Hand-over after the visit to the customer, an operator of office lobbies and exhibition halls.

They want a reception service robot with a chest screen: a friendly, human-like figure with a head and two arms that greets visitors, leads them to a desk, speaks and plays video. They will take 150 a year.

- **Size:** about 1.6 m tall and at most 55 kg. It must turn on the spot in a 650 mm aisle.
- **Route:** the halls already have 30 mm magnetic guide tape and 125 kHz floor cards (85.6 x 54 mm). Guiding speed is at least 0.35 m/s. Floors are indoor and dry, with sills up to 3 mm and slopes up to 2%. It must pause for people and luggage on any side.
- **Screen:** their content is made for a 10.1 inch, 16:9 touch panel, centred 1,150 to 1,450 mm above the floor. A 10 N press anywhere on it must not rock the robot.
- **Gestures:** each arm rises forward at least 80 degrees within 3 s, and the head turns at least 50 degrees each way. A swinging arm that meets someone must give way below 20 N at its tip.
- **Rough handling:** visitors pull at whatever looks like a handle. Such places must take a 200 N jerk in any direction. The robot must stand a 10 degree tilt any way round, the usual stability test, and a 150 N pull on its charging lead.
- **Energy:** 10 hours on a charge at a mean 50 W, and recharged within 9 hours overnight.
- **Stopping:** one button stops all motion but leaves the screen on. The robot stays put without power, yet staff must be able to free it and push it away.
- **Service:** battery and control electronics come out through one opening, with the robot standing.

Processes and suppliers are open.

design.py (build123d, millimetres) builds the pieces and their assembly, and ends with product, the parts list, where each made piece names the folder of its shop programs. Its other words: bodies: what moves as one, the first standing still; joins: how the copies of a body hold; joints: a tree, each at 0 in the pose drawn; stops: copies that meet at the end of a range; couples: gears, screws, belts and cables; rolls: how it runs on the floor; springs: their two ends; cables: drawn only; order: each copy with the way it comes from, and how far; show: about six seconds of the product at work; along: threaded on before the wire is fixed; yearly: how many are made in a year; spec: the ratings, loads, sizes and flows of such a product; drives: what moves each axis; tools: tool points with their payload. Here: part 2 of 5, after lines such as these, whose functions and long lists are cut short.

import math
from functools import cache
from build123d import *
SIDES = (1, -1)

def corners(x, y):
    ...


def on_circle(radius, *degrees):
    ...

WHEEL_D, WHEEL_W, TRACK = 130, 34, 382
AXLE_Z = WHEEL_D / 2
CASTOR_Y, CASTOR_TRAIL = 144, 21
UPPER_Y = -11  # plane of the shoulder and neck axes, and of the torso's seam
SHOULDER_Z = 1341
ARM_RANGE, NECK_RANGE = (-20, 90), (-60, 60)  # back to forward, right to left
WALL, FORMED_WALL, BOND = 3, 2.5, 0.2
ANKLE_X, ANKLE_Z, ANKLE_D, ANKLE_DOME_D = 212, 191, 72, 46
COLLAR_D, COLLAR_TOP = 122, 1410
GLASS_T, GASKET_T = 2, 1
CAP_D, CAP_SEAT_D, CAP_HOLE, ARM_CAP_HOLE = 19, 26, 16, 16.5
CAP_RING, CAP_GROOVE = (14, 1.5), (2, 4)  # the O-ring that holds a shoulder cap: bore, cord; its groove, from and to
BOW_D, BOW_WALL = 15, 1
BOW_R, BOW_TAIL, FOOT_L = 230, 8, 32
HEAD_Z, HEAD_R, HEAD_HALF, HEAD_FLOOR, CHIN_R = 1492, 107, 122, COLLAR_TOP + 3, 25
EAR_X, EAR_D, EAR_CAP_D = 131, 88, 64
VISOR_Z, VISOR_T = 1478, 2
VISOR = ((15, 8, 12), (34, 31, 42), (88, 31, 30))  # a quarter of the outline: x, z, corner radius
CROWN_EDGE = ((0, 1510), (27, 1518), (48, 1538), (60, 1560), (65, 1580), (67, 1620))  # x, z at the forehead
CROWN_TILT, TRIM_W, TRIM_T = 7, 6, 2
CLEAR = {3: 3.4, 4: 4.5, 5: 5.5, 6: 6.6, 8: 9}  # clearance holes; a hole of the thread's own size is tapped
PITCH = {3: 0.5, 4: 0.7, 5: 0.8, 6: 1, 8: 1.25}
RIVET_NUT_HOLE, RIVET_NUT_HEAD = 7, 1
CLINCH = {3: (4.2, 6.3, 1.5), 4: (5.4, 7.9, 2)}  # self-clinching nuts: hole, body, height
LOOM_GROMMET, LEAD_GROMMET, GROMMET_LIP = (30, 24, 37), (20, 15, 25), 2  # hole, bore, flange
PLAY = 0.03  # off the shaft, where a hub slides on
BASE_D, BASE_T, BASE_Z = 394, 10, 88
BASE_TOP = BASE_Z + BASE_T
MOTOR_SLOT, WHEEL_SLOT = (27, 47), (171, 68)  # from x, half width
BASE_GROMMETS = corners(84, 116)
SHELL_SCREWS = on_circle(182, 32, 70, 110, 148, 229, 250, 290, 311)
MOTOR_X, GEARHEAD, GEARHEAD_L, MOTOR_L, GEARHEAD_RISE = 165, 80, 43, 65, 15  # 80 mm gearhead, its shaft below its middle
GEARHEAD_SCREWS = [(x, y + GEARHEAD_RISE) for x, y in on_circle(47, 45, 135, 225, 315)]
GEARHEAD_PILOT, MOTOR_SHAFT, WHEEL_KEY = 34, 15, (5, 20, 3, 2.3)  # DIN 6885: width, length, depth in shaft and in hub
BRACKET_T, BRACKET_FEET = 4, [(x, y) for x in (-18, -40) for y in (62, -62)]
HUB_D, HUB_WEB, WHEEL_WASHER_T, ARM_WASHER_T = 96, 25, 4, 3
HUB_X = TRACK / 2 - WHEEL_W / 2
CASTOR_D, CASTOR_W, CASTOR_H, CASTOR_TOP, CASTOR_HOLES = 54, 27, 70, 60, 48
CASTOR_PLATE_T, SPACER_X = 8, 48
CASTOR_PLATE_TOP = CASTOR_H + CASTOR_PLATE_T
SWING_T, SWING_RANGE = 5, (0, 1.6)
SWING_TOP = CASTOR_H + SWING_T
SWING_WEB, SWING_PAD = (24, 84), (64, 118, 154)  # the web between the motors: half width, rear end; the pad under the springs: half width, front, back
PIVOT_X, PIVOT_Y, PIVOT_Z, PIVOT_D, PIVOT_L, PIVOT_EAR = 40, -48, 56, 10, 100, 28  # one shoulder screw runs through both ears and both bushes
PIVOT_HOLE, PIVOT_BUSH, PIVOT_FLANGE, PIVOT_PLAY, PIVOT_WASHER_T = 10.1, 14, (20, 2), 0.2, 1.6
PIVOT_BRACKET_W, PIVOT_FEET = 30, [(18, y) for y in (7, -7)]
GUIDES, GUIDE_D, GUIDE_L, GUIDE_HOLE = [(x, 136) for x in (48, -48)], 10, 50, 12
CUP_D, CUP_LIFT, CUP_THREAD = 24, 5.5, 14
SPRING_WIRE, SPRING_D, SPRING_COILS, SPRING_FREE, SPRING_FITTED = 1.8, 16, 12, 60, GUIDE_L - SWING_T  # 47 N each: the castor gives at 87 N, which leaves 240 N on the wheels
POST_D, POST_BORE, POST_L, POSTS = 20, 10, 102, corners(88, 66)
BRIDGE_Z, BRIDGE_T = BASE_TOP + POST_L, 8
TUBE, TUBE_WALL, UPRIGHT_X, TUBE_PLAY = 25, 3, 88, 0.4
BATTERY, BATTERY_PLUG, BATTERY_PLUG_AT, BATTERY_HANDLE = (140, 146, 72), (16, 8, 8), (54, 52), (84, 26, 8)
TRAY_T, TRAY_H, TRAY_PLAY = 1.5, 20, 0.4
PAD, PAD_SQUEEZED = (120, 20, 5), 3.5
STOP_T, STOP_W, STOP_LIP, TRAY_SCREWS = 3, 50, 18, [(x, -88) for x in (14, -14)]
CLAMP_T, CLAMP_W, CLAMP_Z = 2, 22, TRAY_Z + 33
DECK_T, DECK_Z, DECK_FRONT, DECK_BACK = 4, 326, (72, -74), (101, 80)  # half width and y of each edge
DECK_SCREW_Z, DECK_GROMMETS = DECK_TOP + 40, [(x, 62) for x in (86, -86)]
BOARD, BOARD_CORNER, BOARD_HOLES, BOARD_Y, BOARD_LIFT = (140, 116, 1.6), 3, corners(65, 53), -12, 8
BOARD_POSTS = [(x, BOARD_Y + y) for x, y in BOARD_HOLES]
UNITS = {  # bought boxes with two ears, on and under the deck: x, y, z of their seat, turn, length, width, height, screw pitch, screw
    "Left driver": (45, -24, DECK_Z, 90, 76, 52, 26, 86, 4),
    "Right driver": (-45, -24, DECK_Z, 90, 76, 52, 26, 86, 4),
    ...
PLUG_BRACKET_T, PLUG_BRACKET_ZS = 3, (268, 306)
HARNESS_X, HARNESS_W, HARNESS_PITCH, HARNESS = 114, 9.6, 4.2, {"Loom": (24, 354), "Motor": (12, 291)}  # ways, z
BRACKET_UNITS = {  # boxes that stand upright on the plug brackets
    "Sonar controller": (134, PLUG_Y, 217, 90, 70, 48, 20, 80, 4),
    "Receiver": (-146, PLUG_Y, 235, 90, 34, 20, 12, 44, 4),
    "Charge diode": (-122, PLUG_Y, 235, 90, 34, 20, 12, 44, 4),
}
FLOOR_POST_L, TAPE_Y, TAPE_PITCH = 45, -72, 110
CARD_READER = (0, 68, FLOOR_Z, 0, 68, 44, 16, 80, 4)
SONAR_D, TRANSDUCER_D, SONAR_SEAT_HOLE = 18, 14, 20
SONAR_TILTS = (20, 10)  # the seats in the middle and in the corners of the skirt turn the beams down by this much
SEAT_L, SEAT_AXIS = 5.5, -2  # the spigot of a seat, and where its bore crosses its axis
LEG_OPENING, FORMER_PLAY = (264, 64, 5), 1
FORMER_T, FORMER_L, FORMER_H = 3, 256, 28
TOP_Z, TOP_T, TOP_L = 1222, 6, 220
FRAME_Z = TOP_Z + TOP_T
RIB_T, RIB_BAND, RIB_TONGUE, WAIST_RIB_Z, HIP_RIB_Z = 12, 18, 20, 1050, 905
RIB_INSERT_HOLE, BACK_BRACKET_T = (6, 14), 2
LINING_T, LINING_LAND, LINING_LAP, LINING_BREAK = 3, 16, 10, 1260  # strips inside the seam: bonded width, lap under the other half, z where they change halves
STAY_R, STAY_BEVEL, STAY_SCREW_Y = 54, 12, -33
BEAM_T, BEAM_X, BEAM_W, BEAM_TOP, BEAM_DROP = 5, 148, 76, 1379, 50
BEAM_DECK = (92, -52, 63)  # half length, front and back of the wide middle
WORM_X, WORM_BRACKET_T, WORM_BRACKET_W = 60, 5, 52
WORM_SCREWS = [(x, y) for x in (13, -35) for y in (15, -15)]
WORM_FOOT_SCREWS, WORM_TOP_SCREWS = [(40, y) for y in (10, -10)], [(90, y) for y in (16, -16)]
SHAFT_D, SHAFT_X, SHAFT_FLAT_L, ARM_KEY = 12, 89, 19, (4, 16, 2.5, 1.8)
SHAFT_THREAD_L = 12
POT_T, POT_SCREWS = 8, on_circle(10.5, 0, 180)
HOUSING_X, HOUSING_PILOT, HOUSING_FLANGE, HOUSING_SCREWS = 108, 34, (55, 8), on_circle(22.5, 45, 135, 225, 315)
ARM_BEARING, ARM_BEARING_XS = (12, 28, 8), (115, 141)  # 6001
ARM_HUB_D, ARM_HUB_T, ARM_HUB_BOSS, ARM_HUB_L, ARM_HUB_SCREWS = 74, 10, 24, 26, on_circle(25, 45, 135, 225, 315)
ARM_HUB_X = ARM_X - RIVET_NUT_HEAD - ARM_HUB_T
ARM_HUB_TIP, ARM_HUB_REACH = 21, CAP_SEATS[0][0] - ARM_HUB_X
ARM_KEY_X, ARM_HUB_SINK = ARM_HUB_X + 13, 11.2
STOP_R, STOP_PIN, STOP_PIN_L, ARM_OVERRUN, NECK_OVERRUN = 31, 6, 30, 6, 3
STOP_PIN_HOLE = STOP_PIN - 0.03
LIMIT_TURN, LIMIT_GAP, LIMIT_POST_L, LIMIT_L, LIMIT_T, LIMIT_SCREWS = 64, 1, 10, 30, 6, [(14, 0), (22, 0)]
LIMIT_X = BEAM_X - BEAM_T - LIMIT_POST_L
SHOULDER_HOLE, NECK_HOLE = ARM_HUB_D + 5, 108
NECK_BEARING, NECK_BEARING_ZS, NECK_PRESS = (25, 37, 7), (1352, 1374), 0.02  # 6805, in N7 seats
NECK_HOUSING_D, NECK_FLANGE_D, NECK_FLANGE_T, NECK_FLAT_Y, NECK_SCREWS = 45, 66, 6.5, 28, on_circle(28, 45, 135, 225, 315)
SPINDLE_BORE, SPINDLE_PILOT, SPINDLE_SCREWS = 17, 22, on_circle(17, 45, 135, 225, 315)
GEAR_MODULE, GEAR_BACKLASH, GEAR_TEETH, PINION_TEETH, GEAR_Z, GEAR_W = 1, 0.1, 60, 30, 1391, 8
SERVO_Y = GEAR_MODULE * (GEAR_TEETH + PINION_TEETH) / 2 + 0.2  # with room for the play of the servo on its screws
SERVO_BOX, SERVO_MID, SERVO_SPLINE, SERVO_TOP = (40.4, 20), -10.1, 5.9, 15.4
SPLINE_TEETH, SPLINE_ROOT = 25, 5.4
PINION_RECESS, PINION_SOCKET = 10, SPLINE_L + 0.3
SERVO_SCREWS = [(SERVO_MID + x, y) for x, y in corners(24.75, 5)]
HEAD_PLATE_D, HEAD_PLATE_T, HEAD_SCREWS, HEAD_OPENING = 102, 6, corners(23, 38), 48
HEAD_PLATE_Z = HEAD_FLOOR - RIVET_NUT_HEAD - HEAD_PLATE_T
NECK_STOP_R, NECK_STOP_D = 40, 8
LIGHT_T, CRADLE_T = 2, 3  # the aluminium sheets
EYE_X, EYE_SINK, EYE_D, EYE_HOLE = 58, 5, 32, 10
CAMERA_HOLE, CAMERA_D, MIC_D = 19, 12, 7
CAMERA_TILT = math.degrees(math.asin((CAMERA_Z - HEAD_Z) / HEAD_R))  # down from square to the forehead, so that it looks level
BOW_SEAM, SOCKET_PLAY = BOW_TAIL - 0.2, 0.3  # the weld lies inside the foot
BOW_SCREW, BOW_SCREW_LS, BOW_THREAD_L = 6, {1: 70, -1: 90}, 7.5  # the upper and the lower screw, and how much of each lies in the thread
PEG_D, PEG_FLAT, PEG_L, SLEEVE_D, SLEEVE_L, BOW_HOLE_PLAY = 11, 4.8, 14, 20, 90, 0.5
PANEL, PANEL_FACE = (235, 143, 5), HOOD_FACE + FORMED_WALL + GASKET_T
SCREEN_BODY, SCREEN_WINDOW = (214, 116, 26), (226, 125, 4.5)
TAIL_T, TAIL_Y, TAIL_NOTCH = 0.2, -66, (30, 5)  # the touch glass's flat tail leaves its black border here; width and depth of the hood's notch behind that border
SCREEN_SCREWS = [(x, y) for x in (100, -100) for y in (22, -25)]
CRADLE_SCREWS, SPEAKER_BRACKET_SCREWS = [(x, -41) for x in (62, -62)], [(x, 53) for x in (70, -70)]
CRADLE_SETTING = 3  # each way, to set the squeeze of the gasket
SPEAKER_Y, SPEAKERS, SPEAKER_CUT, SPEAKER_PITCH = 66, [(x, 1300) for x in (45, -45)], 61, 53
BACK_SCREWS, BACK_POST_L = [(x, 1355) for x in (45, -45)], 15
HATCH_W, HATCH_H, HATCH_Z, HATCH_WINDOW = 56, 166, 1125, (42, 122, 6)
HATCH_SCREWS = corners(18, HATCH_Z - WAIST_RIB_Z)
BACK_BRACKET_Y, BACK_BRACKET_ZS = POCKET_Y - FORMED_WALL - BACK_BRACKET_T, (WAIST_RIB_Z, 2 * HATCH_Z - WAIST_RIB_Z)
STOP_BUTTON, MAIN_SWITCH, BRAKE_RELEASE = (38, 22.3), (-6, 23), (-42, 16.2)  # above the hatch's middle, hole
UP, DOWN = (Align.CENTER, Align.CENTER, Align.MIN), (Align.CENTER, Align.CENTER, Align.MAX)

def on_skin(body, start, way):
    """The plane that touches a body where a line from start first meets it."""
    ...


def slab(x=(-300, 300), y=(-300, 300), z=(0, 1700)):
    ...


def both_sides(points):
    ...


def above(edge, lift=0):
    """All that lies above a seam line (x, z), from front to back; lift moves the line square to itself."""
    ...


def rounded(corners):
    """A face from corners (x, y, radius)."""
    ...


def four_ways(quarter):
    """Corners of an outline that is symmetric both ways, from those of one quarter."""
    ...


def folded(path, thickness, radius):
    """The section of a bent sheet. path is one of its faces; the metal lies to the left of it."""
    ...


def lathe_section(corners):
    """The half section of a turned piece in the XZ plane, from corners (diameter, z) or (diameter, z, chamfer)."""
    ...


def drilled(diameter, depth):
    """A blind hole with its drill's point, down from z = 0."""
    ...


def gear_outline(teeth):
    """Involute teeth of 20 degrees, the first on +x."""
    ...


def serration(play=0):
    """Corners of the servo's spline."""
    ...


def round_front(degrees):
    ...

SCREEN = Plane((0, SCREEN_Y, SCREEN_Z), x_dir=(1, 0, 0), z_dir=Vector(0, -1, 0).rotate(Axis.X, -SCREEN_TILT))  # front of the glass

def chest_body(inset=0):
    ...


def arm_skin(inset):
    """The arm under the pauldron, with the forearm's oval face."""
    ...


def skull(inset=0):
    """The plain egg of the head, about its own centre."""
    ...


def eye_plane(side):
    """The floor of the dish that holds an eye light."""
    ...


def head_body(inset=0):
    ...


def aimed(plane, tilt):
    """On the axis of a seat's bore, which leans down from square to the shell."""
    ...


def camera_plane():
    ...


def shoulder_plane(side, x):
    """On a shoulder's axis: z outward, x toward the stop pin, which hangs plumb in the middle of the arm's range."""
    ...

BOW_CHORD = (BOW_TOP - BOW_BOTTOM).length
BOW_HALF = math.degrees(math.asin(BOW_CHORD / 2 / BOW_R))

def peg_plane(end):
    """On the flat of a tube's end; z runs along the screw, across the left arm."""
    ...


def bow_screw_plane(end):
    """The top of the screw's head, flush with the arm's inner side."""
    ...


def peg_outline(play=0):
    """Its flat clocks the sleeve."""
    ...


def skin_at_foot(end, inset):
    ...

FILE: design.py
@cache
def bow_sleeve(end, side):
    """It backs the outer wall behind a foot and ends flush in the inner wall, so that both walls share a sideways pull"""
    plane, head = peg_plane(end), HEADS["ISO10642"][BOW_SCREW][0]
    with BuildPart() as piece:
        with Locations(plane):
            Cylinder(SLEEVE_D / 2, SLEEVE_L, align=UP)
        add(arm_skin(0) + Solid.make_cylinder(SLEEVE_D, BOW_SCREW_LS[end] - BOW_THREAD_L, plane), mode=Mode.INTERSECT)
        add(Solid.make_cylinder(SLEEVE_D, 2 * PEG_L, plane) - skin_at_foot(end, WALL + BOND), mode=Mode.SUBTRACT)
        extrude(plane * peg_outline(BOW_HOLE_PLAY), PEG_L + 1.5, mode=Mode.SUBTRACT)
        with Locations(bow_screw_plane(end)):
            CounterSinkHole(CLEAR[BOW_SCREW] / 2, head / 2, counter_sink_angle=90)
    return piece.part if side > 0 else mirror(piece.part, Plane.YZ)


def make_left_upper_sleeve():
    return bow_sleeve(1, 1)


def make_left_lower_sleeve():
    return bow_sleeve(-1, 1)


def make_right_upper_sleeve():
    return bow_sleeve(1, -1)


def make_right_lower_sleeve():
    return bow_sleeve(-1, -1)


def bow_path():
    """Centre line of the bowed tube: the chord along y, the bow toward +x."""
    rise, ends = BOW_R * (1 - math.cos(math.radians(BOW_HALF))), [Vector(0, s * BOW_CHORD / 2) for s in SIDES]
    tails = [end + Vector(0, s * BOW_SEAM).rotate(Axis.Z, s * BOW_HALF) for s, end in zip(SIDES, ends)]
    return Wire([Edge.make_line(tails[0], ends[0]), Edge.make_three_point_arc(ends[0], (rise, 0), ends[1]), Edge.make_line(ends[1], tails[1])])


def make_bowed_tube():
    path = bow_path()
    with BuildPart() as tube:
        with BuildSketch(Plane(path @ 0, z_dir=path % 0)):
            Circle(BOW_D / 2)
            Circle(BOW_D / 2 - BOW_WALL, mode=Mode.SUBTRACT)
        sweep(path=path)
    return tube.part


def make_head_shell():
    with BuildPart() as shell:
        add(head_body())
        with BuildSketch(Plane.XY.offset(HEAD_FLOOR - HEAD_Z)):
            Circle(HEAD_OPENING / 2)
            with Locations(HEAD_SCREWS + [(0, -NECK_STOP_R)]):
                Circle(RIVET_NUT_HOLE / 2)
        extrude(amount=WALL + 1, mode=Mode.SUBTRACT)
        add(head_body(WALL), mode=Mode.SUBTRACT)
        with Locations([eye_plane(side) for side in SIDES]):
            Cylinder(EYE_HOLE / 2, 12, mode=Mode.SUBTRACT)
        with Locations(camera_plane()):
            Cylinder(CAMERA_HOLE / 2, 12, mode=Mode.SUBTRACT)
        with Locations([Plane((side * EAR_X, 0, 0), z_dir=(1, 0, 0)) for side in SIDES]):
            Cylinder(CAP_HOLE / 2, 12, mode=Mode.SUBTRACT)
    return shell.part


def visor_outline():
    return Plane.XZ * Pos(0, VISOR_Z - HEAD_Z) * rounded(four_ways(VISOR))


def make_visor():
    with BuildPart() as visor:
        add(skull(-BOND - VISOR_T))
        add(skull(-BOND), mode=Mode.SUBTRACT)
        extrude(visor_outline(), HEAD_R + 10, dir=(0, -1, 0), mode=Mode.INTERSECT)
    return visor.part


def make_crown_trim():
    """The bead round the crown panel."""
    edge = [(x, z - HEAD_Z + HEAD_R * math.sin(math.radians(CROWN_TILT))) for x, z in both_sides(CROWN_EDGE)]
    with BuildPart() as trim:
        add(skull(-TRIM_T))
        add(skull(-BOND / 2), mode=Mode.SUBTRACT)
        add((above(edge, -TRIM_W / 2) - above(edge, TRIM_W / 2)).rotate(Axis.X, CROWN_TILT), mode=Mode.INTERSECT)
    return trim.part


def rib(z, tongue=0):
    """An arch that is bonded into the front torso and screwed to both uprights. The hip rib's tongues line up the rear torso"""
    inside, back = chest_body(FORMED_WALL), -TUBE / 2

    def wall(y, way):
        reach = min((on_skin(inside, (0, y, z + h), way).origin - (0, y, z + h)).length for h in (RIB_T / 2, -RIB_T / 2))
        return tuple(Vector(0, y) + way * (reach - BOND))[:2]

    spots = [wall(back, round_front(90 * k / 8)) for k in range(9)]
    rim, span, root = both_sides(spots), UPRIGHT_X - TUBE / 2, spots[-1][0] - RIB_T
    with BuildPart() as arch:
        with BuildSketch() as outline:
            with BuildLine():
                for k in range(0, len(rim) - 1, 2):
                    ThreePointArc(rim[k : k + 3])
                Line(rim[-1], rim[0])
            make_face()
            add(rounded([(span, 0, 0), (span, spots[0][1] * 0.5, 20), (0, spots[0][1] + RIB_BAND - 6, 50), (-span, spots[0][1] * 0.5, 20), (-span, 0, 0)]), mode=Mode.SUBTRACT)
            if tongue:
                finger = [(root, back, 0), (*spots[-1], 0), (*wall(back + tongue, round_front(90)), 3), (root, back + tongue, 3)]
                add([rounded([(side * x, y, r) for x, y, r in finger]) for side in SIDES])
                fillet([outline.vertices().sort_by_distance((side * root, back, 0))[0] for side in SIDES], 5)
        extrude(amount=RIB_T)
        with Locations([Plane((side * UPRIGHT_X, back, RIB_T / 2), z_dir=(0, 1, 0)) for side in SIDES]):
            add(drilled(*RIB_INSERT_HOLE), mode=Mode.SUBTRACT)  # for M5 heat-set inserts
    return arch.part


def make_waist_rib():
    return rib(WAIST_RIB_Z)


def make_hip_rib():
    return rib(HIP_RIB_Z, RIB_TONGUE)


def lining(room):
    """What lies just inside the torso's wall, within a room."""
    return (chest_body(FORMED_WALL + BOND) & room) - chest_body(FORMED_WALL + BOND + LINING_T)


@cache
def make_left_shoulder_stay():
    """Bonded into the front torso from the armpit to the neck. The rear torso laps on it, and its lug is screwed to the beam's ear"""
    axis, ring = shoulder_plane(1, BEAM_X), SHOULDER_HOLE / 2
    with BuildPart() as room:
        with Locations(axis.offset(LINING_T)):
            Cylinder(STAY_R, STAY_BEVEL, align=UP)
            Cone(STAY_R - STAY_BEVEL, STAY_R, STAY_BEVEL, align=DOWN)  # keeps the rim blunt where the wall turns in
        split(bisect_by=Plane.XZ.offset(-UPPER_Y))
        add(slab((COLLAR_D / 2 + 3, 200), (UPPER_Y - LINING_LAND, UPPER_Y + LINING_LAP), (LINING_BREAK + 2, 1420)))
        with Locations(axis):
            Cylinder(ring + 0.5, 60, mode=Mode.SUBTRACT)
    lug = lambda x, y: slab((BEAM_X, x), (UPPER_Y - STAY_R + 5, UPPER_Y + y), (SHOULDER_Z - 8, SHOULDER_Z + 8))
    with BuildPart() as stay:
        add(lining(room.part))
        add(lug(200, -ring - 1) & chest_body(FORMED_WALL + BOND + LINING_T / 2))
        add(lug(BEAM_X + LINING_T, STAY_SCREW_Y + 6) & chest_body(FORMED_WALL + BOND + LINING_T / 2))
        with Locations(Plane((BEAM_X, UPPER_Y + STAY_SCREW_Y, SHOULDER_Z), z_dir=(1, 0, 0))):
            Cylinder(CLEAR[5] / 2, 3 * LINING_T, mode=Mode.SUBTRACT)
    return stay.part


def make_right_shoulder_stay():
    with BuildPart() as stay:
        add(mirror(make_left_shoulder_stay(), Plane.YZ, mode=Mode.PRIVATE))
    return stay.part


@cache
def make_left_seam_strip():
    """Bonded into the rear torso from the hip to the armpit. It laps under the front torso, and its pad backs the waist against the upright"""
    with BuildPart() as strip:
        add(lining(slab((0, 200), (UPPER_Y - LINING_LAP, UPPER_Y + LINING_LAND), (HIP_RIB_Z + RIB_T, LINING_BREAK - 2))))
        add(slab((UPRIGHT_X + TUBE / 2 + 0.5, 200), (UPPER_Y, UPPER_Y + LINING_LAND - 2), (WAIST_RIB_Z + 16, WAIST_RIB_Z + 56)) & chest_body(FORMED_WALL + BOND + LINING_T / 2))
        add(slab(y=(-100, UPPER_Y), z=(WAIST_RIB_Z - RIB_T / 2 - 2, WAIST_RIB_Z + RIB_T / 2 + 2)), mode=Mode.SUBTRACT)
    return strip.part


def make_right_seam_strip():
    with BuildPart() as strip:
        add(mirror(make_left_seam_strip(), Plane.YZ, mode=Mode.PRIVATE))
    return strip.part


# ---------------------------------------------------------------- trim
def dome(diameter, rim, rise, spigot, length, pull_out=False):
    """A domed cap: its shoulder on z = 0, its spigot below. One that pulls out has a groove for an O-ring, and a bevel under its rim for a fingernail."""
    r, s, root, (near, far) = diameter / 2, spigot / 2, CAP_RING[0] / 2, CAP_GROOVE
    neck = [(s, -far), (root, -far), (root, -near), (s, -near), (s, 0), (r - 0.6, 0), (r, 0.6)] if pull_out else [(s, 0), (r, 0)]
    with BuildPart() as cap:
        with BuildSketch(Plane.XZ):
            with BuildLine():
                Polyline((0, rim + rise), (0, -length), (s - 0.5, -length), (s, 0.5 - length), *neck, (r, rim))
                RadiusArc((r, rim), (0, rim + rise), -(r * r + rise * rise) / (2 * rise))
            make_face()
        revolve(axis=Axis.Z)
    return cap.part


def make_arm_cap():
    return dome(CAP_D, 1.5, 4, ARM_CAP_HOLE - 0.1, 8, pull_out=True)


def make_ankle_dome():
    return dome(ANKLE_DOME_D, 3, 7, CAP_HOLE - 0.1, 3 + WALL)


def make_ear_cap():
    return dome(EAR_CAP_D - 0.2, 3, 5, CAP_HOLE - 0.1, WALL + 1)


def turned(*corners):
    with BuildPart() as piece:
        revolve(lathe_section(corners), Axis.Z)
    return piece.part


def make_ankle_ring():
    return turned((CAP_HOLE, 0), (ANKLE_D - 1, 0), (ANKLE_D - 1, 1.5), (ANKLE_D - 13, 7), (ANKLE_DOME_D + 0.4, 7, 1), (ANKLE_DOME_D + 0.4, 3), (CAP_HOLE, 3, 0.5))


def make_ear_ring():
    with BuildPart() as ring:
        with BuildSketch():
            Circle(EAR_D / 2 - 1)
            Circle(EAR_CAP_D / 2, mode=Mode.SUBTRACT)
        extrude(amount=3)
    return ring.part


def aiming_seat(flange, high, hole, bore, tilt):
    """A flanged plug that lies square in a shell and aims what it holds; the notch in its spigot goes downward."""
    with BuildPart() as seat:
        add(turned((0, -SEAT_L), (hole - 0.2, -SEAT_L, 0.3), (hole - 0.2, 0.1), (flange, 0.1), (flange, high, high / 2), (0, high)))
        with Locations(aimed(Plane.XY, tilt)):
            Cylinder(bore / 2 + 0.1, 30, mode=Mode.SUBTRACT)
        with Locations((0, -hole / 2, -SEAT_L)):
            Box(2, 8, 3, mode=Mode.SUBTRACT)
    return seat.part


def make_camera_bezel():
    return aiming_seat(22, 2.5, CAMERA_HOLE, CAMERA_D, CAMERA_TILT)


def make_middle_sonar_seat():
    return aiming_seat(22.5, 1.5, SONAR_SEAT_HOLE, TRANSDUCER_D, SONAR_TILTS[0])


def make_corner_sonar_seat():
    return aiming_seat(22.5, 1.5, SONAR_SEAT_HOLE, TRANSDUCER_D, SONAR_TILTS[1])


def make_screen_gasket():
    """Foam, squeezed by a third between panel and hood, and open below for the touch glass's tail"""
    with BuildPart() as gasket:
        with BuildSketch():
            RectangleRounded(PANEL[0] - 0.5, PANEL[1] - 0.5, 3)
            RectangleRounded(SCREEN_WINDOW[0], SCREEN_WINDOW[1] + 4, 4, mode=Mode.SUBTRACT)
            with Locations((0, TAIL_Y)):
                Rectangle(TAIL_NOTCH[0], 20, mode=Mode.SUBTRACT)
        extrude(amount=1.5 * GASKET_T)
    return gasket.part


# ---------------------------------------------------------------- base
def unit_screws(unit):
    """Where the two screws of a bought box stand."""
    x, y, _, turn, _, _, _, pitch, _ = unit
    return [(x + u, y + v) for u, v in on_circle(pitch / 2, turn, turn + 180)]


def plate(outline, thickness, holes):
    """A flat piece: an outline, and lists of holes (places, diameter)."""
    with BuildPart() as piece:
        with BuildSketch():
            add(outline)
            for spots, diameter in holes:
                with Locations(spots):
                    Circle(diameter / 2, mode=Mode.SUBTRACT)
        extrude(amount=thickness)
    return piece.part


def with_uprights(outline):
    """An outline with the square holes that the uprights are welded into."""
    with BuildSketch() as sketch:
        add(outline)
        with GridLocations(2 * UPRIGHT_X, 0, 2, 1):
            RectangleRounded(TUBE + TUBE_PLAY, TUBE + TUBE_PLAY, 2, mode=Mode.SUBTRACT)
    return sketch.sketch


FOOT_SCREWS = [(side * (MOTOR_X + x), y) for side in SIDES for x, y in BRACKET_FEET]
TAPE_SCREWS = [(side * TAPE_PITCH / 2, TAPE_Y) for side in SIDES]
FLOOR_POSTS = TAPE_SCREWS + unit_screws(CARD_READER)
SPACERS = [(side * SPACER_X, -CASTOR_Y) for side in SIDES]
CASTOR_SCREWS = corners(CASTOR_HOLES / 2, CASTOR_HOLES / 2)
PIVOT_SCREWS = [(side * x, PIVOT_Y + y) for side in SIDES for x, y in PIVOT_FEET]


def make_base_plate():
    (motor_x, motor_y), (wheel_x, wheel_y), far = MOTOR_SLOT, WHEEL_SLOT, BASE_D
    notch = rounded([(motor_x, motor_y, 5), (motor_x, -motor_y, 5), (wheel_x, -motor_y, 3), (wheel_x, -wheel_y, 4), (far, -wheel_y, 0), (far, wheel_y, 0), (wheel_x, wheel_y, 4), (wheel_x, motor_y, 3)])
    with BuildSketch() as outline:
        Circle(BASE_D / 2)
        with PolarLocations(0, 2):  # for gearmotor and wheel
            add(notch, mode=Mode.SUBTRACT)
    shell = (SHELL_SCREWS, CLEAR[6])  # wide for their M5 screws: nylon grows with warmth and damp
    return plate(outline.sketch, BASE_T, [shell, (FOOT_SCREWS + PIVOT_SCREWS, 6), (POSTS, 8), (SPACERS, CLEAR[8]), (GUIDES, CUP_D), (FLOOR_POSTS, 4), (BASE_GROMMETS, LEAD_GROMMET[0])])


def make_swing_plate():
    """At its place in the robot. It carries the rear castor between the two springs; its web runs forward between the motors, to two ears for the pivot."""
    (web, waist), (pad, front, back), seat, low = SWING_WEB, SWING_PAD, CASTOR_TOP / 2 + 4, PIVOT_Z - 12
    root, nose, bend = PIVOT_Y + PIVOT_EAR / 2, PIVOT_Y - PIVOT_EAR / 2, PIVOT_X - 2 * SWING_T
    half = [(seat, CASTOR_Y + seat, 6), (seat, back, 5), (pad, back, 8), (pad, front, 8), (web, waist, 20), (web, root, 4), (bend, root, 0), (bend, nose, 0)]
    with BuildPart() as swing:
        extrude(Plane.XZ.offset(-PIVOT_Y) * folded([(PIVOT_X, low), (PIVOT_X, SWING_TOP), (-PIVOT_X, SWING_TOP), (-PIVOT_X, low)], SWING_T, SWING_T), PIVOT_EAR / 2, both=True)
        fillet(swing.edges().filter_by(Axis.X).group_by(Axis.Z)[0], 8)
        extrude(Pos(0, 0, CASTOR_H) * rounded(half + [(-x, y, r) for x, y, r in half[::-1]]), SWING_T)
        with BuildSketch(Plane.XY.offset(CASTOR_H)):
            with Locations([(x, CASTOR_Y + y) for x, y in CASTOR_SCREWS]):
                Circle(6 / 2)
            with Locations(GUIDES):
                Circle(GUIDE_HOLE / 2)
        extrude(amount=SWING_T, mode=Mode.SUBTRACT)
        with Locations(Plane((0, PIVOT_Y, PIVOT_Z), z_dir=(1, 0, 0))):
            Hole(PIVOT_HOLE / 2)
    return swing.part


def make_pivot_bracket():
    """Hangs under the base plate; y from the pivot's axis."""
    x = PIVOT_X + PIVOT_FLANGE[1] + SWING_T
    with BuildPart() as bracket:
        extrude(Plane.XZ * folded([(x, PIVOT_Z - 12.5), (x, BASE_Z), (PIVOT_FEET[0][0] - 11, BASE_Z)], SWING_T, SWING_T), PIVOT_BRACKET_W / 2, both=True)
        fillet(bracket.edges().filter_by(Axis.X).group_by(Axis.Z)[0], 10)
        with Locations(Plane((x, 0, PIVOT_Z), z_dir=(1, 0, 0))):
            Hole(PIVOT_BUSH / 2, SWING_T)
        with Locations([(x, y, BASE_Z) for x, y in PIVOT_FEET]):
            Hole(CLEAR[6] / 2, SWING_T)
    return bracket.part


def make_pivot_bush():
    """z from the face of the swing plate's ear. Its flange is shut in between ear and bracket."""
    (flange, seat), bore, outer, end = PIVOT_FLANGE, PIVOT_D + 0.15, PIVOT_BUSH + 0.08, PIVOT_L / 2 - PIVOT_X - PIVOT_PLAY
    return turned((bore, PIVOT_PLAY, 0.3), (flange, PIVOT_PLAY), (flange, seat), (outer, seat), (outer, end, 0.5), (bore, end, 0.3))


def make_wheel_motor_bracket():
    """About the wheel's axis, the gearhead's face at x = 0. Its two feet lie under the base plate."""
    top, low, half, foot = BASE_Z - AXLE_Z, GEARHEAD_RISE - GEARHEAD / 2 - 2, GEARHEAD / 2 + 2, 78
    with BuildPart() as bracket:
        extrude(Plane.XZ * folded([(BRACKET_T, low), (BRACKET_T, top), (-52, top)], BRACKET_T, BRACKET_T), foot, both=True)
        with BuildSketch(Plane.YZ):  # reliefs between the feet and the gearhead's plate
            with Locations((0, top + 6)):
                Rectangle(2 * (half + BRACKET_T), 40)
            for side in SIDES:
                Polygon((side * half, low), (side * foot, low), (side * foot, top - 20), align=None)
        extrude(amount=60, both=True, mode=Mode.SUBTRACT)
        extrude(Plane.YZ * rounded([(half, low, 0), (half, low + 2 * half, 5), (-half, low + 2 * half, 5), (-half, low, 0)]), BRACKET_T)
        with BuildSketch(Plane.YZ):
            Circle(GEARHEAD_PILOT / 2 + 0.15)
            with Locations(GEARHEAD_SCREWS):
                Circle(CLEAR[5] / 2)
        extrude(amount=BRACKET_T, mode=Mode.SUBTRACT)
        with Locations([(x, y, top) for x, y in BRACKET_FEET]):
            Hole(CLEAR[6] / 2, BRACKET_T)
    return bracket.part


def keyway(bore, key, length):
    """The broached slot of a hub, toward +x."""
    return slab((0, bore / 2 + key[3]), (-key[0] / 2, key[0] / 2), (0, length))

def make_wheel_hub():
    with BuildPart() as hub:
        add(turned((MOTOR_SHAFT, 0, 0.5), (HUB_D, 0, 1), (HUB_D, WHEEL_W, 1), (HUB_D - 10, WHEEL_W), (HUB_D - 28, HUB_WEB), (MOTOR_SHAFT, HUB_WEB, 0.5)))
        add(keyway(MOTOR_SHAFT, WHEEL_KEY, HUB_WEB), mode=Mode.SUBTRACT)
    return hub.part


def end_washer(diameter, thickness, screw):
    """Holds a hub on the end of its shaft."""
    with BuildSketch() as outline:
        Circle(diameter / 2)
    return plate(outline.sketch, thickness, [([(0, 0)], CLEAR[screw])])


def make_wheel_washer():
    return end_washer(24, WHEEL_WASHER_T, 6)


def make_castor_plate():
    outline = rounded(four_ways([(CASTOR_TOP / 2 + 4, CASTOR_TOP / 2 + 3, 6), (SPACER_X + 15, 14, 8)]))
    return plate(outline, CASTOR_PLATE_T, [(CASTOR_SCREWS, 6), ([(side * SPACER_X, 0) for side in SIDES], 8)])


def sleeve(outer, bore, length):
    return turned((bore, 0, 0.3), (outer, 0, 0.3), (outer, length, 0.3), (bore, length, 0.3))


def make_castor_spacer():
    return sleeve(POST_D, CLEAR[8], BASE_Z - CASTOR_PLATE_TOP)


def make_bridge_post():
    return make_ring(POST_BORE, POST_D, POST_L)


def make_spring_cup():
    """From the swing plate's top. Its collar bears under the base plate and ends the rise; the shoulder screw that ends the fall hangs in its thread. A DIN 471 groove."""
    seat, groove, pocket, body, top = BASE_Z - SWING_TOP, BASE_TOP + 0.1 - SWING_TOP, SPRING_D + 2, CUP_D - 0.2, SPRING_FITTED + CUP_THREAD
    return turned((pocket, CUP_LIFT, 0.5), (CUP_D + 5, CUP_LIFT, 0.5), (CUP_D + 5, seat), (CUP_D + 0.05, seat), (CUP_D + 0.05, groove), (22.9, groove), (22.9, groove + 1.3), (body, groove + 1.3), (body, top, 1),
                  (8, top), (8, SPRING_FITTED), (pocket, SPRING_FITTED))


def make_wheel_spring():
    with BuildPart() as spring:
        Cylinder(SPRING_D / 2, SPRING_FITTED, align=UP)
        Cylinder(SPRING_D / 2 - SPRING_WIRE, SPRING_FITTED, align=UP, mode=Mode.SUBTRACT)
    return spring.part


def make_bridge():
    with BuildSketch() as outline:
        RectangleRounded(216, 192, 12)
        RectangleRounded(110, 110, 12, mode=Mode.SUBTRACT)
    return plate(with_uprights(outline.sketch), BRIDGE_T, [(POSTS, CLEAR[8]), (TRAY_SCREWS, 5)])


def make_battery_tray():
    x, end = BATTERY[0] / 2 + TRAY_PLAY + TRAY_T, 8 - TRAY_SCREWS[0][1]
    with BuildPart() as tray:
        extrude(Plane.XZ * folded([(-x, TRAY_H), (-x, 0), (x, 0), (x, TRAY_H)], TRAY_T, TRAY_T), end, both=True)
        with Locations(TRAY_SCREWS):
            Hole(CLEAR[5] / 2)
    return tray.part


def make_battery_stop():
    """About the middle of the tray's floor. The battery slides in under its lip."""
    y, lip = -BATTERY[1] / 2, BATTERY[2] + TRAY_PLAY
    with BuildPart() as stop:
        extrude(Plane.YZ * folded([(TRAY_SCREWS[0][1] - 8, 0), (y, 0), (y, lip), (y + STOP_LIP, lip)], STOP_T, STOP_T), STOP_W / 2, both=True)
        with Locations([(x, y, STOP_T) for x, y in TRAY_SCREWS]):
            Hole(CLEAR[5] / 2, STOP_T)
    return stop.part


def make_battery_clamp():
    """A strap round the battery's back, screwed to both uprights from the door."""
    x, y, back = BATTERY[0] / 2 + 1, TUBE / 2, BATTERY[1] / 2 + PAD_SQUEEZED
    with BuildPart() as clamp:
        extrude(folded([(-DECK_BACK[0], y), (-x, y), (-x, back), (x, back), (x, y), (DECK_BACK[0], y)], CLAMP_T, CLAMP_T), CLAMP_W / 2, both=True)
        with Locations([Plane((side * UPRIGHT_X, 0, 0), z_dir=(0, 1, 0)) for side in SIDES]):
            Hole(CLEAR[5] / 2)
    return clamp.part


def make_battery_pad():
    """Foam in the clamp, which squeezes it by 30%."""
    with BuildPart() as pad:
        with BuildSketch():
            RectangleRounded(*PAD[:2], 2)
        extrude(amount=PAD[2])
    return pad.part


def make_deck():
    """Carries the controller and the power circuit. Its tongue passes between the uprights, and two ears are screwed to their backs. Leads cross it through a grommet in each wing."""
    (tongue, front), (wing, back), y, ear = DECK_FRONT, DECK_BACK, TUBE / 2, UPRIGHT_X - TUBE / 2
    half = [(wing, back, 6), (wing, y + 3 * DECK_T, 0), (tongue, y + 3 * DECK_T, 0), (tongue, front, 6)]
    with BuildPart() as deck:
        extrude(Plane.YZ * folded([(y, DECK_SCREW_Z + 9 - DECK_Z), (y, 0), (y + 3 * DECK_T, 0)], DECK_T, DECK_T), wing, both=True)
        add(slab(x=(-ear - 1, ear + 1)), mode=Mode.SUBTRACT)
        extrude(rounded(half + [(-x, y, r) for x, y, r in half[::-1]]), DECK_T)
        with BuildSketch():
            for spots, diameter in ((BOARD_POSTS, 3), (DECK_GROMMETS, LEAD_GROMMET[0]), *((unit_screws(unit), unit[8]) for unit in UNITS.values())):
                with Locations(spots):
                    Circle(diameter / 2)
        extrude(amount=DECK_T, mode=Mode.SUBTRACT)
        with Locations([Plane((side * UPRIGHT_X, y + DECK_T, DECK_SCREW_Z - DECK_Z), z_dir=(0, 1, 0)) for side in SIDES]):
            Hole(CLEAR[5] / 2, DECK_T)
    return deck.part


def harness_sizes(name):
    """Length of a harness socket, and the pitch of its two screws."""
    length = HARNESS_PITCH * HARNESS[name][0] / 2 + 1.2
    return length, length + 12


def make_plug_bracket():
    """x outward from the upright's axis, y up from the floor. It has the threads of all three boxes, and is turned over for the right side."""
    x, (low, high), edge = HARNESS_X - UPRIGHT_X, PLUG_BRACKET_ZS, 11
    top, (middle, _, z, _, _, width, _, pitch, _) = HARNESS["Loom"][1] + harness_sizes("Loom")[1] / 2 + 8, BRACKET_UNITS["Sonar controller"]
    inner, outer, foot = middle - UPRIGHT_X - width / 2, middle - UPRIGHT_X + width / 2, z - pitch / 2 - 7
    with BuildSketch() as outline:
        add(rounded([(-edge, low - 10, 4), (-edge, high + 10, 4), (x - edge, high + 10, 4), (x - edge, top, 4), (x + edge, top, 4), (outer, low, 10), (outer, foot, 6), (inner, foot, 6), (inner, low - 10, 4)]))
        for name, (_, z) in HARNESS.items():
            with Locations((x, z)):
                RectangleRounded(HARNESS_W + 0.8, harness_sizes(name)[0] + 0.8, 1, mode=Mode.SUBTRACT)
    threads = [(x, z + side * harness_sizes(name)[1] / 2) for name, (_, z) in HARNESS.items() for side in SIDES]
    threads += [(abs(box[0]) - UPRIGHT_X, box[2] + side * box[7] / 2) for box in BRACKET_UNITS.values() for side in SIDES]
    return plate(outline.sketch, PLUG_BRACKET_T, [([(0, z) for z in PLUG_BRACKET_ZS], CLEAR[5]), (threads, 4)])


def make_controller_board():
    with BuildSketch() as outline:
        RectangleRounded(*BOARD[:2], BOARD_CORNER)
    return plate(outline.sketch, BOARD[2], [(BOARD_HOLES, 3.2)])


# ---------------------------------------------------------------- column
UPRIGHT_Z = BRIDGE_Z + 2  # both ends stop inside their plates, which leaves room for the weld
UPRIGHT_L = FRAME_Z - 2 - UPRIGHT_Z
UPRIGHT_HOLES = [z - UPRIGHT_Z for z in (HIP_RIB_Z, *BACK_BRACKET_ZS)]
UPRIGHT_THREADS = [z - UPRIGHT_Z for z in (CLAMP_Z, *PLUG_BRACKET_ZS, DECK_SCREW_Z)]


def make_upright():
    with BuildPart() as upright:
        with BuildSketch():
            RectangleRounded(TUBE, TUBE, TUBE_WALL + 1)
            RectangleRounded(TUBE - 2 * TUBE_WALL, TUBE - 2 * TUBE_WALL, 1, mode=Mode.SUBTRACT)
        extrude(amount=UPRIGHT_L)
        with Locations([Plane((0, 0, z), z_dir=(0, 1, 0)) for z in UPRIGHT_HOLES]):
            Hole(CLEAR[5] / 2)
        with Locations([Plane((0, TUBE / 2, z), z_dir=(0, 1, 0)) for z in UPRIGHT_THREADS]):
            Hole(5 / 2, TUBE_WALL)
    return upright.part


def make_former():
    """A channel that steadies the leg shells at knee and hip; their flanges may stand 8 mm higher or lower on it. Its top on z = 0."""
    y = LEG_OPENING[1] / 2 - FORMER_PLAY
    with BuildPart() as former:
        extrude(Plane.YZ * folded([(y, -FORMER_H), (y, 0), (-y, 0), (-y, -FORMER_H)], FORMER_T, FORMER_T), FORMER_L / 2, both=True)
        with BuildSketch():
            Circle(LOOM_GROMMET[0] / 2)
            with GridLocations(2 * UPRIGHT_X, 0, 2, 1):
                RectangleRounded(TUBE + TUBE_PLAY, TUBE + TUBE_PLAY, 2)
        extrude(amount=-FORMER_T, mode=Mode.SUBTRACT)
    return former.part


def make_top_plate():
    with BuildSketch() as outline:
        RectangleRounded(TOP_L, LEG_OPENING[1] - 2 * FORMER_PLAY, 16)
    return plate(with_uprights(outline.sketch), TOP_T, [([(side * x, UPPER_Y + y) for side in SIDES for x, y in WORM_FOOT_SCREWS], CLEAR[5]), ([(0, 0)], LOOM_GROMMET[0])])


def make_back_bracket():
    y, top, end = TUBE / 2, BACK_BRACKET_Y, UPRIGHT_X + 11
    with BuildPart() as bracket:
        extrude(folded([(-end, y), (-70, y), (-50, top), (50, top), (70, y), (end, y)], BACK_BRACKET_T, BACK_BRACKET_T), 10, both=True)
        for x, diameter in ((UPRIGHT_X, CLEAR[5]), (HATCH_SCREWS[0][0], CLINCH[4][0])):
            with Locations([Plane((side * x, 0, 0), z_dir=(0, 1, 0)) for side in SIDES]):
                Hole(diameter / 2)
    return bracket.part


def make_hatch():
    with BuildSketch() as outline:
        RectangleRounded(HATCH_W, HATCH_H, 7)
    return plate(outline.sketch, LIGHT_T, [(HATCH_SCREWS, CLEAR[4]), *(([(0, z)], hole) for z, hole in (STOP_BUTTON, MAIN_SWITCH, BRAKE_RELEASE))])


# ---------------------------------------------------------------- shoulders and neck
def limit_switch_plane(side, end):
    """The sensing spot of a switch, on the stop pin's circle; z points away from the pin, and x runs down to the screws."""
    out = Vector(0, 0, -1).rotate(Axis.X, end * LIMIT_TURN)
    return Plane(Vector(side * LIMIT_X, 0, SHOULDER_Z) + out * STOP_R, x_dir=(0, 0, -1), z_dir=(-side, 0, 0))


def stop_arc(radius, span, overrun):
    """The way of a stop pin through a joint's range and a little more, about -y."""
    swing = (span[1] - span[0]) / 2 + overrun
    return Edge.make_three_point_arc(*on_circle(radius, -90 - swing, -90, -90 + swing))


def make_shoulder_beam():
    """About the neck's axis, at its height in the robot."""
    (length, front, back), half, low = BEAM_DECK, BEAM_W / 2, SHOULDER_Z - BEAM_DROP
    deck = [(length, back, 8), (length + 24, half, 0), (length + 24, -half, 0), (length, front, 8)]
    with BuildPart() as beam:
        extrude(Plane.XZ * folded([(BEAM_X, low), (BEAM_X, BEAM_TOP), (-BEAM_X, BEAM_TOP), (-BEAM_X, low)], BEAM_T, BEAM_T), half, both=True)
        fillet(beam.edges().filter_by(Axis.X).group_by(Axis.Z)[0], 8)
        extrude(Pos(0, 0, BEAM_TOP) * rounded(deck + [(-x, y, r) for x, y, r in deck[::-1]]), -BEAM_T)
        with BuildSketch(Plane.XY.offset(BEAM_TOP)):
            Circle(NECK_HOUSING_D / 2 + 0.15)
            SlotArc(stop_arc(NECK_STOP_R, NECK_RANGE, NECK_OVERRUN), NECK_STOP_D + 2)
            with Locations((SERVO_MID, SERVO_Y)):
                RectangleRounded(SERVO_BOX[0] + 0.8, SERVO_BOX[1] + 0.8, 1)
            with Locations([(x, SERVO_Y + y) for x, y in SERVO_SCREWS]):
                Circle(3 / 2)
            with Locations(CRADLE_SCREWS + SPEAKER_BRACKET_SCREWS):
                Circle(4 / 2)
            with Locations(NECK_SCREWS):
                Circle(CLEAR[4] / 2)
            with Locations([(side * x, y) for side in SIDES for x, y in WORM_TOP_SCREWS]):
                Circle(CLEAR[5] / 2)
        extrude(amount=-BEAM_T, mode=Mode.SUBTRACT)
        with BuildSketch(Plane.YZ):  # both ears
            with Locations((0, SHOULDER_Z)):
                Circle(HOUSING_PILOT / 2 + 0.15)
                SlotArc(stop_arc(STOP_R, ARM_RANGE, ARM_OVERRUN), STOP_PIN + 1)
                with Locations(HOUSING_SCREWS):
                    Circle(CLEAR[4] / 2)
                with Locations((STAY_SCREW_Y, 0)):
                    Circle(4 / 2)
            with Locations([tuple(limit_switch_plane(1, end).from_local_coords(spot))[1:] for end in SIDES for spot in LIMIT_SCREWS]):
                Circle(3 / 2)
        extrude(amount=BEAM_X, both=True, mode=Mode.SUBTRACT)
    return beam.part


def make_arm_motor_bracket():
    """Carries a worm gearmotor, and is a leg of the shoulder beam."""
    x, top = WORM_X + WORM_BRACKET_T, BEAM_TOP - BEAM_T - WORM_BRACKET_T
    with BuildPart() as bracket:
        extrude(Plane.XZ * folded([(WORM_FOOT_SCREWS[0][0] - 9, FRAME_Z), (x, FRAME_Z), (x, top), (WORM_TOP_SCREWS[0][0] + 9, top)], WORM_BRACKET_T, WORM_BRACKET_T), WORM_BRACKET_W / 2, both=True)
        with BuildSketch(Plane.YZ.offset(WORM_X)):
            with Locations((0, SHOULDER_Z)):
                Circle(7)
                with Locations([(y, z) for z, y in WORM_SCREWS]):
                    Circle(CLEAR[4] / 2)
        extrude(amount=WORM_BRACKET_T, mode=Mode.SUBTRACT)
        with Locations([(x, y, SHOULDER_Z) for x, y in WORM_FOOT_SCREWS + WORM_TOP_SCREWS]):
            Hole(5 / 2)
    return bracket.part


def make_shoulder_housing():
    """z runs outward from the robot's middle, less HOUSING_X. Seats for two 6001 bearings and a DIN 472 circlip."""
    (_, seat, width), (flange, thick) = ARM_BEARING, HOUSING_FLANGE
    first, ear = ARM_BEARING_XS[0] - HOUSING_X, BEAM_X - BEAM_T - HOUSING_X
    clip, end = ARM_BEARING_XS[1] + width + 0.1 - HOUSING_X, ARM_HUB_X - 1.5 - HOUSING_X
    with BuildPart() as housing:
        add(turned((14, 0, 0.3), (36, 0, 0.5), (36, ear - thick), (flange, ear - thick, 0.5), (flange, ear, 0.5), (HOUSING_PILOT, ear), (HOUSING_PILOT, end, 0.5), (seat, end, 0.5),
                   (seat, clip + 1.3), (29.4, clip + 1.3), (29.4, clip), (seat, clip), (seat, first), (25, first), (25, first - 2), (14, first - 2)))
        with Locations([(x, y, ear) for x, y in HOUSING_SCREWS]):
            Hole(4 / 2, thick)
        with Locations([(x, y, first - 2) for x, y in POT_SCREWS]):
            Hole(3 / 2, first - 2)
    return housing.part


def make_shoulder_spacer():
    return sleeve(ARM_BEARING[1] - 0.2, 24, ARM_BEARING_XS[1] - ARM_BEARING_XS[0] - ARM_BEARING[2])


def make_shoulder_shaft():
    """From bar that is sold quenched and tempered. From its inner end: a flat for clutch and potentiometer, a DIN 471 groove, the bearings' seat, a collar, the keyed seat of the arm's hub."""
    groove, collar = ARM_BEARING_XS[0] - 1.2 - SHAFT_X, ARM_BEARING_XS[1] + ARM_BEARING[2] - SHAFT_X
    hub, slide = ARM_HUB_X - SHAFT_X, SHAFT_D - PLAY
    end = hub + ARM_HUB_L - 1
    with BuildPart() as shaft:
        add(turned((0, 0), (slide, 0, 0.5), (slide, groove), (11.5, groove), (11.5, groove + 1.1), (SHAFT_D, groove + 1.1), (SHAFT_D, collar), (16, collar, 0.3), (16, hub, 0.3), (slide, hub), (slide, end, 0.5), (0, end)))
        add(slab((SHAFT_D / 2 - 1, 10), (-10, 10), (0, SHAFT_FLAT_L)), mode=Mode.SUBTRACT)
        with BuildSketch(Plane.YZ.offset(SHAFT_D / 2 - ARM_KEY[2])):
            with Locations((0, ARM_KEY_X - SHAFT_X)):
                SlotOverall(ARM_KEY[1], ARM_KEY[0], rotation=90)
        extrude(amount=5, mode=Mode.SUBTRACT)
        with Locations((0, 0, end)):
            Hole(5 / 2, SHAFT_THREAD_L)
            add(drilled(5 - PITCH[5], SHAFT_THREAD_L + 2 * PITCH[5]), mode=Mode.SUBTRACT)
    return shaft.part


def make_arm_hub():
    """Its tube runs right across the arm, so that both walls share a sideways pull, and guides washer and screw to the shaft."""
    with BuildPart() as hub:
        add(turned((SHAFT_D, 0, 0.5), (ARM_HUB_D, 0, 0.5), (ARM_HUB_D, ARM_HUB_T, 0.5), (ARM_HUB_BOSS, ARM_HUB_T), (ARM_HUB_BOSS, ARM_HUB_REACH - 14), (ARM_HUB_TIP, ARM_HUB_REACH - 8), (ARM_HUB_TIP, ARM_HUB_REACH, 0.5),
                   (ARM_CAP_HOLE, ARM_HUB_REACH, 0.5), (ARM_CAP_HOLE, ARM_HUB_L), (SHAFT_D, ARM_HUB_L)))
        add(keyway(SHAFT_D, ARM_KEY, ARM_HUB_L), mode=Mode.SUBTRACT)
        with Locations([Plane((x, y, 0), z_dir=(0, 0, -1)) for x, y in ARM_HUB_SCREWS]):
            CounterSinkHole(CLEAR[5] / 2, ARM_HUB_SINK / 2, counter_sink_angle=90)
        with Locations((STOP_R, 0)):
            Hole(STOP_PIN_HOLE / 2)
    return hub.part


def make_arm_washer():
    return end_washer(ARM_CAP_HOLE - 1, ARM_WASHER_T, 5)


def make_neck_housing():
    """z from the beam's top. A 6805 bearing is pressed in from each end, against the shoulder between them. The flange's flat passes the pinion."""
    seat, width = NECK_BEARING[1] - NECK_PRESS, NECK_BEARING[2]
    low, high = (z - BEAM_TOP for z in NECK_BEARING_ZS)
    with BuildPart() as housing:
        add(turned((seat, low, 0.5), (NECK_HOUSING_D, low, 1), (NECK_HOUSING_D, 0), (NECK_FLANGE_D, 0, 0.5), (NECK_FLANGE_D, NECK_FLANGE_T, 0.5), (seat, NECK_FLANGE_T, 0.5), (seat, high), (34, high), (34, low + width), (seat, low + width)))
        add(slab(y=(NECK_FLAT_Y, NECK_FLANGE_D), z=(0, NECK_FLANGE_T)), mode=Mode.SUBTRACT)
        with Locations(NECK_SCREWS):
            Hole(4 / 2)
    return housing.part


def make_neck_spindle():
    """z from the gear's underside. Hollow, for the head's cables; a DIN 471 groove at its foot."""
    seat, _, width = NECK_BEARING
    groove, shoulder, top = NECK_BEARING_ZS[0] - 1.4 - GEAR_Z, NECK_BEARING_ZS[1] + width - GEAR_Z, HEAD_PLATE_Z + HEAD_PLATE_T - 0.5 - GEAR_Z
    with BuildPart() as spindle:
        add(turned((SPINDLE_BORE, groove - 2.5, 0.5), (seat, groove - 2.5, 0.5), (seat, groove), (23.9, groove), (23.9, groove + 1.3), (seat, groove + 1.3), (seat, shoulder), (28, shoulder), (28, -4.5), (44, -4.5, 0.5), (44, 0, 0.5),
                   (SPINDLE_PILOT - 0.1, 0), (SPINDLE_PILOT - 0.1, top, 0.5), (SPINDLE_BORE, top, 0.5)))
        with Locations(SPINDLE_SCREWS):
            Hole(4 / 2, 4.5)
    return spindle.part


def neck_gear_blank():
    top, tip = HEAD_PLATE_Z - GEAR_Z, GEAR_MODULE * (GEAR_TEETH + 2)
    return turned((SPINDLE_PILOT, 0, 0.5), (tip, 0), (tip, GEAR_W), (46, GEAR_W), (46, top, 0.5), (SPINDLE_PILOT, top, 0.5))


def make_neck_gear():
    with BuildPart() as gear:
        extrude(gear_outline(GEAR_TEETH), HEAD_PLATE_Z - GEAR_Z, dir=(0, 0, 1))
        add(neck_gear_blank(), mode=Mode.INTERSECT)
        with Locations(SPINDLE_SCREWS):
            Hole(CLEAR[4] / 2)
    return gear.part


def neck_pinion_blank():
    """Its washer lies in a recess just beyond the end of the servo's spline, so that the screw clamps it."""
    tip = GEAR_MODULE * (PINION_TEETH + 2)
    return turned((SPLINE_ROOT, 0), (tip, 0), (tip, GEAR_W), (PINION_RECESS, GEAR_W), (PINION_RECESS, PINION_SOCKET), (SPLINE_ROOT, PINION_SOCKET))


def make_neck_pinion():
    with BuildPart() as pinion:
        extrude(gear_outline(PINION_TEETH), GEAR_W, dir=(0, 0, 1))
        add(neck_pinion_blank(), mode=Mode.INTERSECT)
        with BuildSketch():
            Polygon(*serration(PLAY), align=None)
        extrude(amount=PINION_SOCKET, mode=Mode.SUBTRACT)
    return pinion.part


def make_head_plate():
    with BuildSketch() as outline:
        Circle(HEAD_PLATE_D / 2)
    return plate(outline.sketch, HEAD_PLATE_T, [([(0, 0)], SPINDLE_PILOT + 0.2), (SPINDLE_SCREWS, CLEAR[4]), (HEAD_SCREWS, CLEAR[5]), ([(0, -NECK_STOP_R)], 6)])


SCREEN_BACK = SCREEN.offset(-GLASS_T - SCREEN_BODY[2])


def make_screen_cradle():
    low, top = SCREEN_BACK.from_local_coords((0, -45)), BEAM_TOP + CRADLE_T
    corner = low + SCREEN.y_dir * ((top - low.Z) / SCREEN.y_dir.Z)
    x, y = CRADLE_SCREWS[0]
    with BuildPart() as cradle:
        extrude(Plane.YZ * folded([(UPPER_Y + y + CRADLE_SETTING + 8, top), (corner.Y, top), (low.Y, low.Z)], CRADLE_T, CRADLE_T), x + 12, both=True)
        with BuildSketch(SCREEN_BACK):
            with Locations((0, -5)):
                RectangleRounded(2 * SCREEN_SCREWS[0][0] + 18, 80, 8)
            with Locations(SCREEN_SCREWS):
                Circle(CLEAR[4] / 2, mode=Mode.SUBTRACT)
        extrude(amount=-CRADLE_T)
        with BuildSketch(SCREEN_BACK):  # open in the middle, for the screen's plugs
            with Locations((0, 60)):
                RectangleRounded(2 * x - 24, 160, 8)
        extrude(amount=-50, mode=Mode.SUBTRACT)
        with BuildSketch(Plane.XY.offset(top)):
            with Locations([(x, UPPER_Y + y) for x, y in CRADLE_SCREWS]):
                SlotCenterToCenter(2 * CRADLE_SETTING, CLEAR[4], rotation=90)
        extrude(amount=-CRADLE_T, mode=Mode.SUBTRACT)
    return cradle.part


SPEAKER_SCREWS = [(x + u, z + v) for x, z in SPEAKERS for u, v in corners(SPEAKER_PITCH / 2, SPEAKER_PITCH / 2)]


def make_speaker_bracket():
    top, (x, y) = BEAM_TOP + LIGHT_T, SPEAKER_BRACKET_SCREWS[0]
    with BuildPart() as bracket:
        extrude(Plane.YZ * folded([(SPEAKER_Y, SPEAKERS[0][1] - 38), (SPEAKER_Y, top), (UPPER_Y + y - 8, top)], LIGHT_T, LIGHT_T), x + 13, both=True)
        with BuildSketch(Plane.XZ):
            with Locations((0, top + 5)):  # two tabs are left, clear of the servo
                RectangleRounded(2 * x - 26, 34, 4)
            for spots, diameter in ((SPEAKERS, SPEAKER_CUT), (SPEAKER_SCREWS, CLINCH[3][0]), (BACK_SCREWS, CLINCH[4][0])):
                with Locations(spots):
                    Circle(diameter / 2)
        extrude(amount=-SPEAKER_Y, mode=Mode.SUBTRACT)
        with Locations([(x, UPPER_Y + y, top) for x, y in SPEAKER_BRACKET_SCREWS]):
            Hole(CLEAR[4] / 2, LIGHT_T)
    return bracket.part


# ---------------------------------------------------------------- standard parts
HEADS = {"ISO4762": {3: (5.5, 3), 4: (7, 4), 5: (8.5, 5), 6: (10, 6), 8: (13, 8)}, "ISO7380": {3: (5.7, 1.65), 4: (7.6, 2.2), 5: (9.5, 2.75), 6: (10.5, 3.3)}, "ISO10642": {5: (11.2, 3.1), 6: (13.44, 3.72)}}


def hexagon(flats, low, high):
    with BuildPart() as prism:
        with BuildSketch(Plane.XY.offset(low)):
            RegularPolygon(flats / 2, 6, major_radius=False)
        extrude(amount=high - low)
    return prism.part


@cache
def make_screw(standard, d, length):
    head, high = HEADS[standard][d]
    top = 0 if standard == "ISO10642" else high
    crown = {"ISO4762": [(d, 0), (head, 0), (head, high, d / 10)], "ISO7380": [(d, 0), (head, 0), (head, 0.15 * high), (0.85 * head, 0.55 * high), (0.55 * head, high)], "ISO10642": [(d, -high), (head, 0)]}[standard]
    with BuildPart() as screw:
        add(turned((0, -length), (d, -length, 0.12 * d), *crown, (0, top)))
        add(hexagon(0.8 * d if standard == "ISO4762" else 0.62 * d, top - 0.55 * high, top), mode=Mode.SUBTRACT)
    return screw.part


def make_set_screw():
    """ISO 4026 M4 x 8"""
    return turned((0, -8), (4, -8, 0.45), (4, 0), (0, 0)) - hexagon(2, -2.5, 0)


def make_lock_nut(d):
    """ISO 7040"""
    flats, body, high = {5: (8, 4.7, 6.2), 8: (13, 6.8, 9.2)}[d]
    with BuildPart() as nut:
        add(hexagon(flats, 0, body))
        Cylinder(0.45 * flats, high, align=UP)
        Hole(d / 2)
    return nut.part


def make_ring(bore, outer, thickness):
    """A washer, a plain nut, an insert or one ring of a bearing."""
    return turned((bore, 0), (outer, 0), (outer, thickness), (bore, thickness))


def make_bearing_rings(size):
    bore, outer, width = size
    step = bore + 0.32 * (outer - bore)
    return make_ring(bore, step, width), make_ring(step + 0.2, outer, width)


def make_circlip(bore, outer, thickness):
    with BuildPart() as clip:
        add(make_ring(bore, outer, thickness))
        add(slab((-bore / 9, bore / 9), (-outer, 0), (0, thickness)), mode=Mode.SUBTRACT)
    return clip.part


def make_rivet_nut():
    """M5, flat head. Its neck is upset behind the wall; drawn as it goes in"""
    return turned((5.4, RIVET_NUT_HEAD), (10, RIVET_NUT_HEAD), (10, 0), (RIVET_NUT_HOLE, 0), (RIVET_NUT_HOLE, -12, 0.4), (5, -12), (5, -6.5), (5.4, -6.5))


def make_clinch_nut(d):
    hole, body, high = CLINCH[d]
    return turned((d, -0.9), (hole, -0.9), (hole, 0), (body, 0), (body, high), (d, high))


def make_grommet(sizes, panel):
    """Pushed in from above, until its lip catches. The panel's top on z = 0."""
    hole, bore, flange = sizes
    top, low = GROMMET_LIP, -panel - GROMMET_LIP
    return turned((bore, low, 0.5), (hole - 1, low), (hole + 1.6, -panel), (hole, -panel), (hole, 0), (flange, 0), (flange, top, 0.8), (bore, top, 0.5))


def make_cable_tie():
    """Round the loom, its tail cut off."""
    bundle = LOOM_GROMMET[1]
    with BuildPart() as tie:
        add(make_ring(bundle, bundle + 2.4, 3.6))
        with Locations((0, -bundle / 2 - 2.6)):
            Box(6.4, 4.6, 6.2, align=UP)
    return tie.part


def make_o_ring(bore, cord):
    with BuildPart() as ring:
        Torus((bore + cord) / 2, cord / 2)
    return ring.part


def make_insert():
    """M5 x 8, heat-set"""
    return turned((5, -8), (6, -8), (6, 0), (5, 0))


def make_key(key):
    """DIN 6885 A, along z, its underside on x = 0."""
    with BuildPart() as bar:
        with BuildSketch(Plane.YZ):
            SlotOverall(key[1], key[0], rotation=90)
        extrude(amount=key[0])
    return bar.part


STANDOFFS = {3: (5.5, 4), 4: (7, 8)}  # across flats, stud


def make_standoff(d, length):
    flats, stud = STANDOFFS[d]
    with BuildPart() as post:
        add(hexagon(flats, 0, length))
        Cylinder(d / 2, stud, align=DOWN)
        with Locations((0, 0, length)):
            Hole(d / 2, min(2 * d, length - 2))
    return post.part


def make_stop_pin():
    """ISO 8734"""
    return turned((0, 0), (STOP_PIN, 0, 0.5), (STOP_PIN, STOP_PIN_L, 0.5), (0, STOP_PIN_L))


SHOULDER_SCREWS = {8: (6, 11, 13, 5.5), 10: (8, 13, 16, 7)}  # ISO 7379: thread and its length, head and its height


def make_shoulder_screw(shoulder, length):
    d, tip, head, high = SHOULDER_SCREWS[shoulder]
    with BuildPart() as screw:
        add(turned((0, -tip), (d, -tip, 0.8), (d, 0), (shoulder, 0), (shoulder, length), (head, length), (head, length + high, 0.6), (0, length + high)))
        add(hexagon(shoulder / 2, length + 0.4 * high, length + high), mode=Mode.SUBTRACT)
    return screw.part


# ---------------------------------------------------------------- bought units
def block(length, width, low, high, radius=2, at=(0, 0)):
    with BuildPart() as box:
        with BuildSketch(Plane.XY.offset(low)):
            with Locations(at):
                RectangleRounded(length, width, radius)
        extrude(amount=high - low)
    return box.part


MOTOR_SHAFT_SEAT = HUB_X - MOTOR_X
MOTOR_SHAFT_END = MOTOR_SHAFT_SEAT + HUB_WEB - 1
WHEEL_KEY_Z = MOTOR_SHAFT_SEAT + HUB_WEB / 2 - 0.5
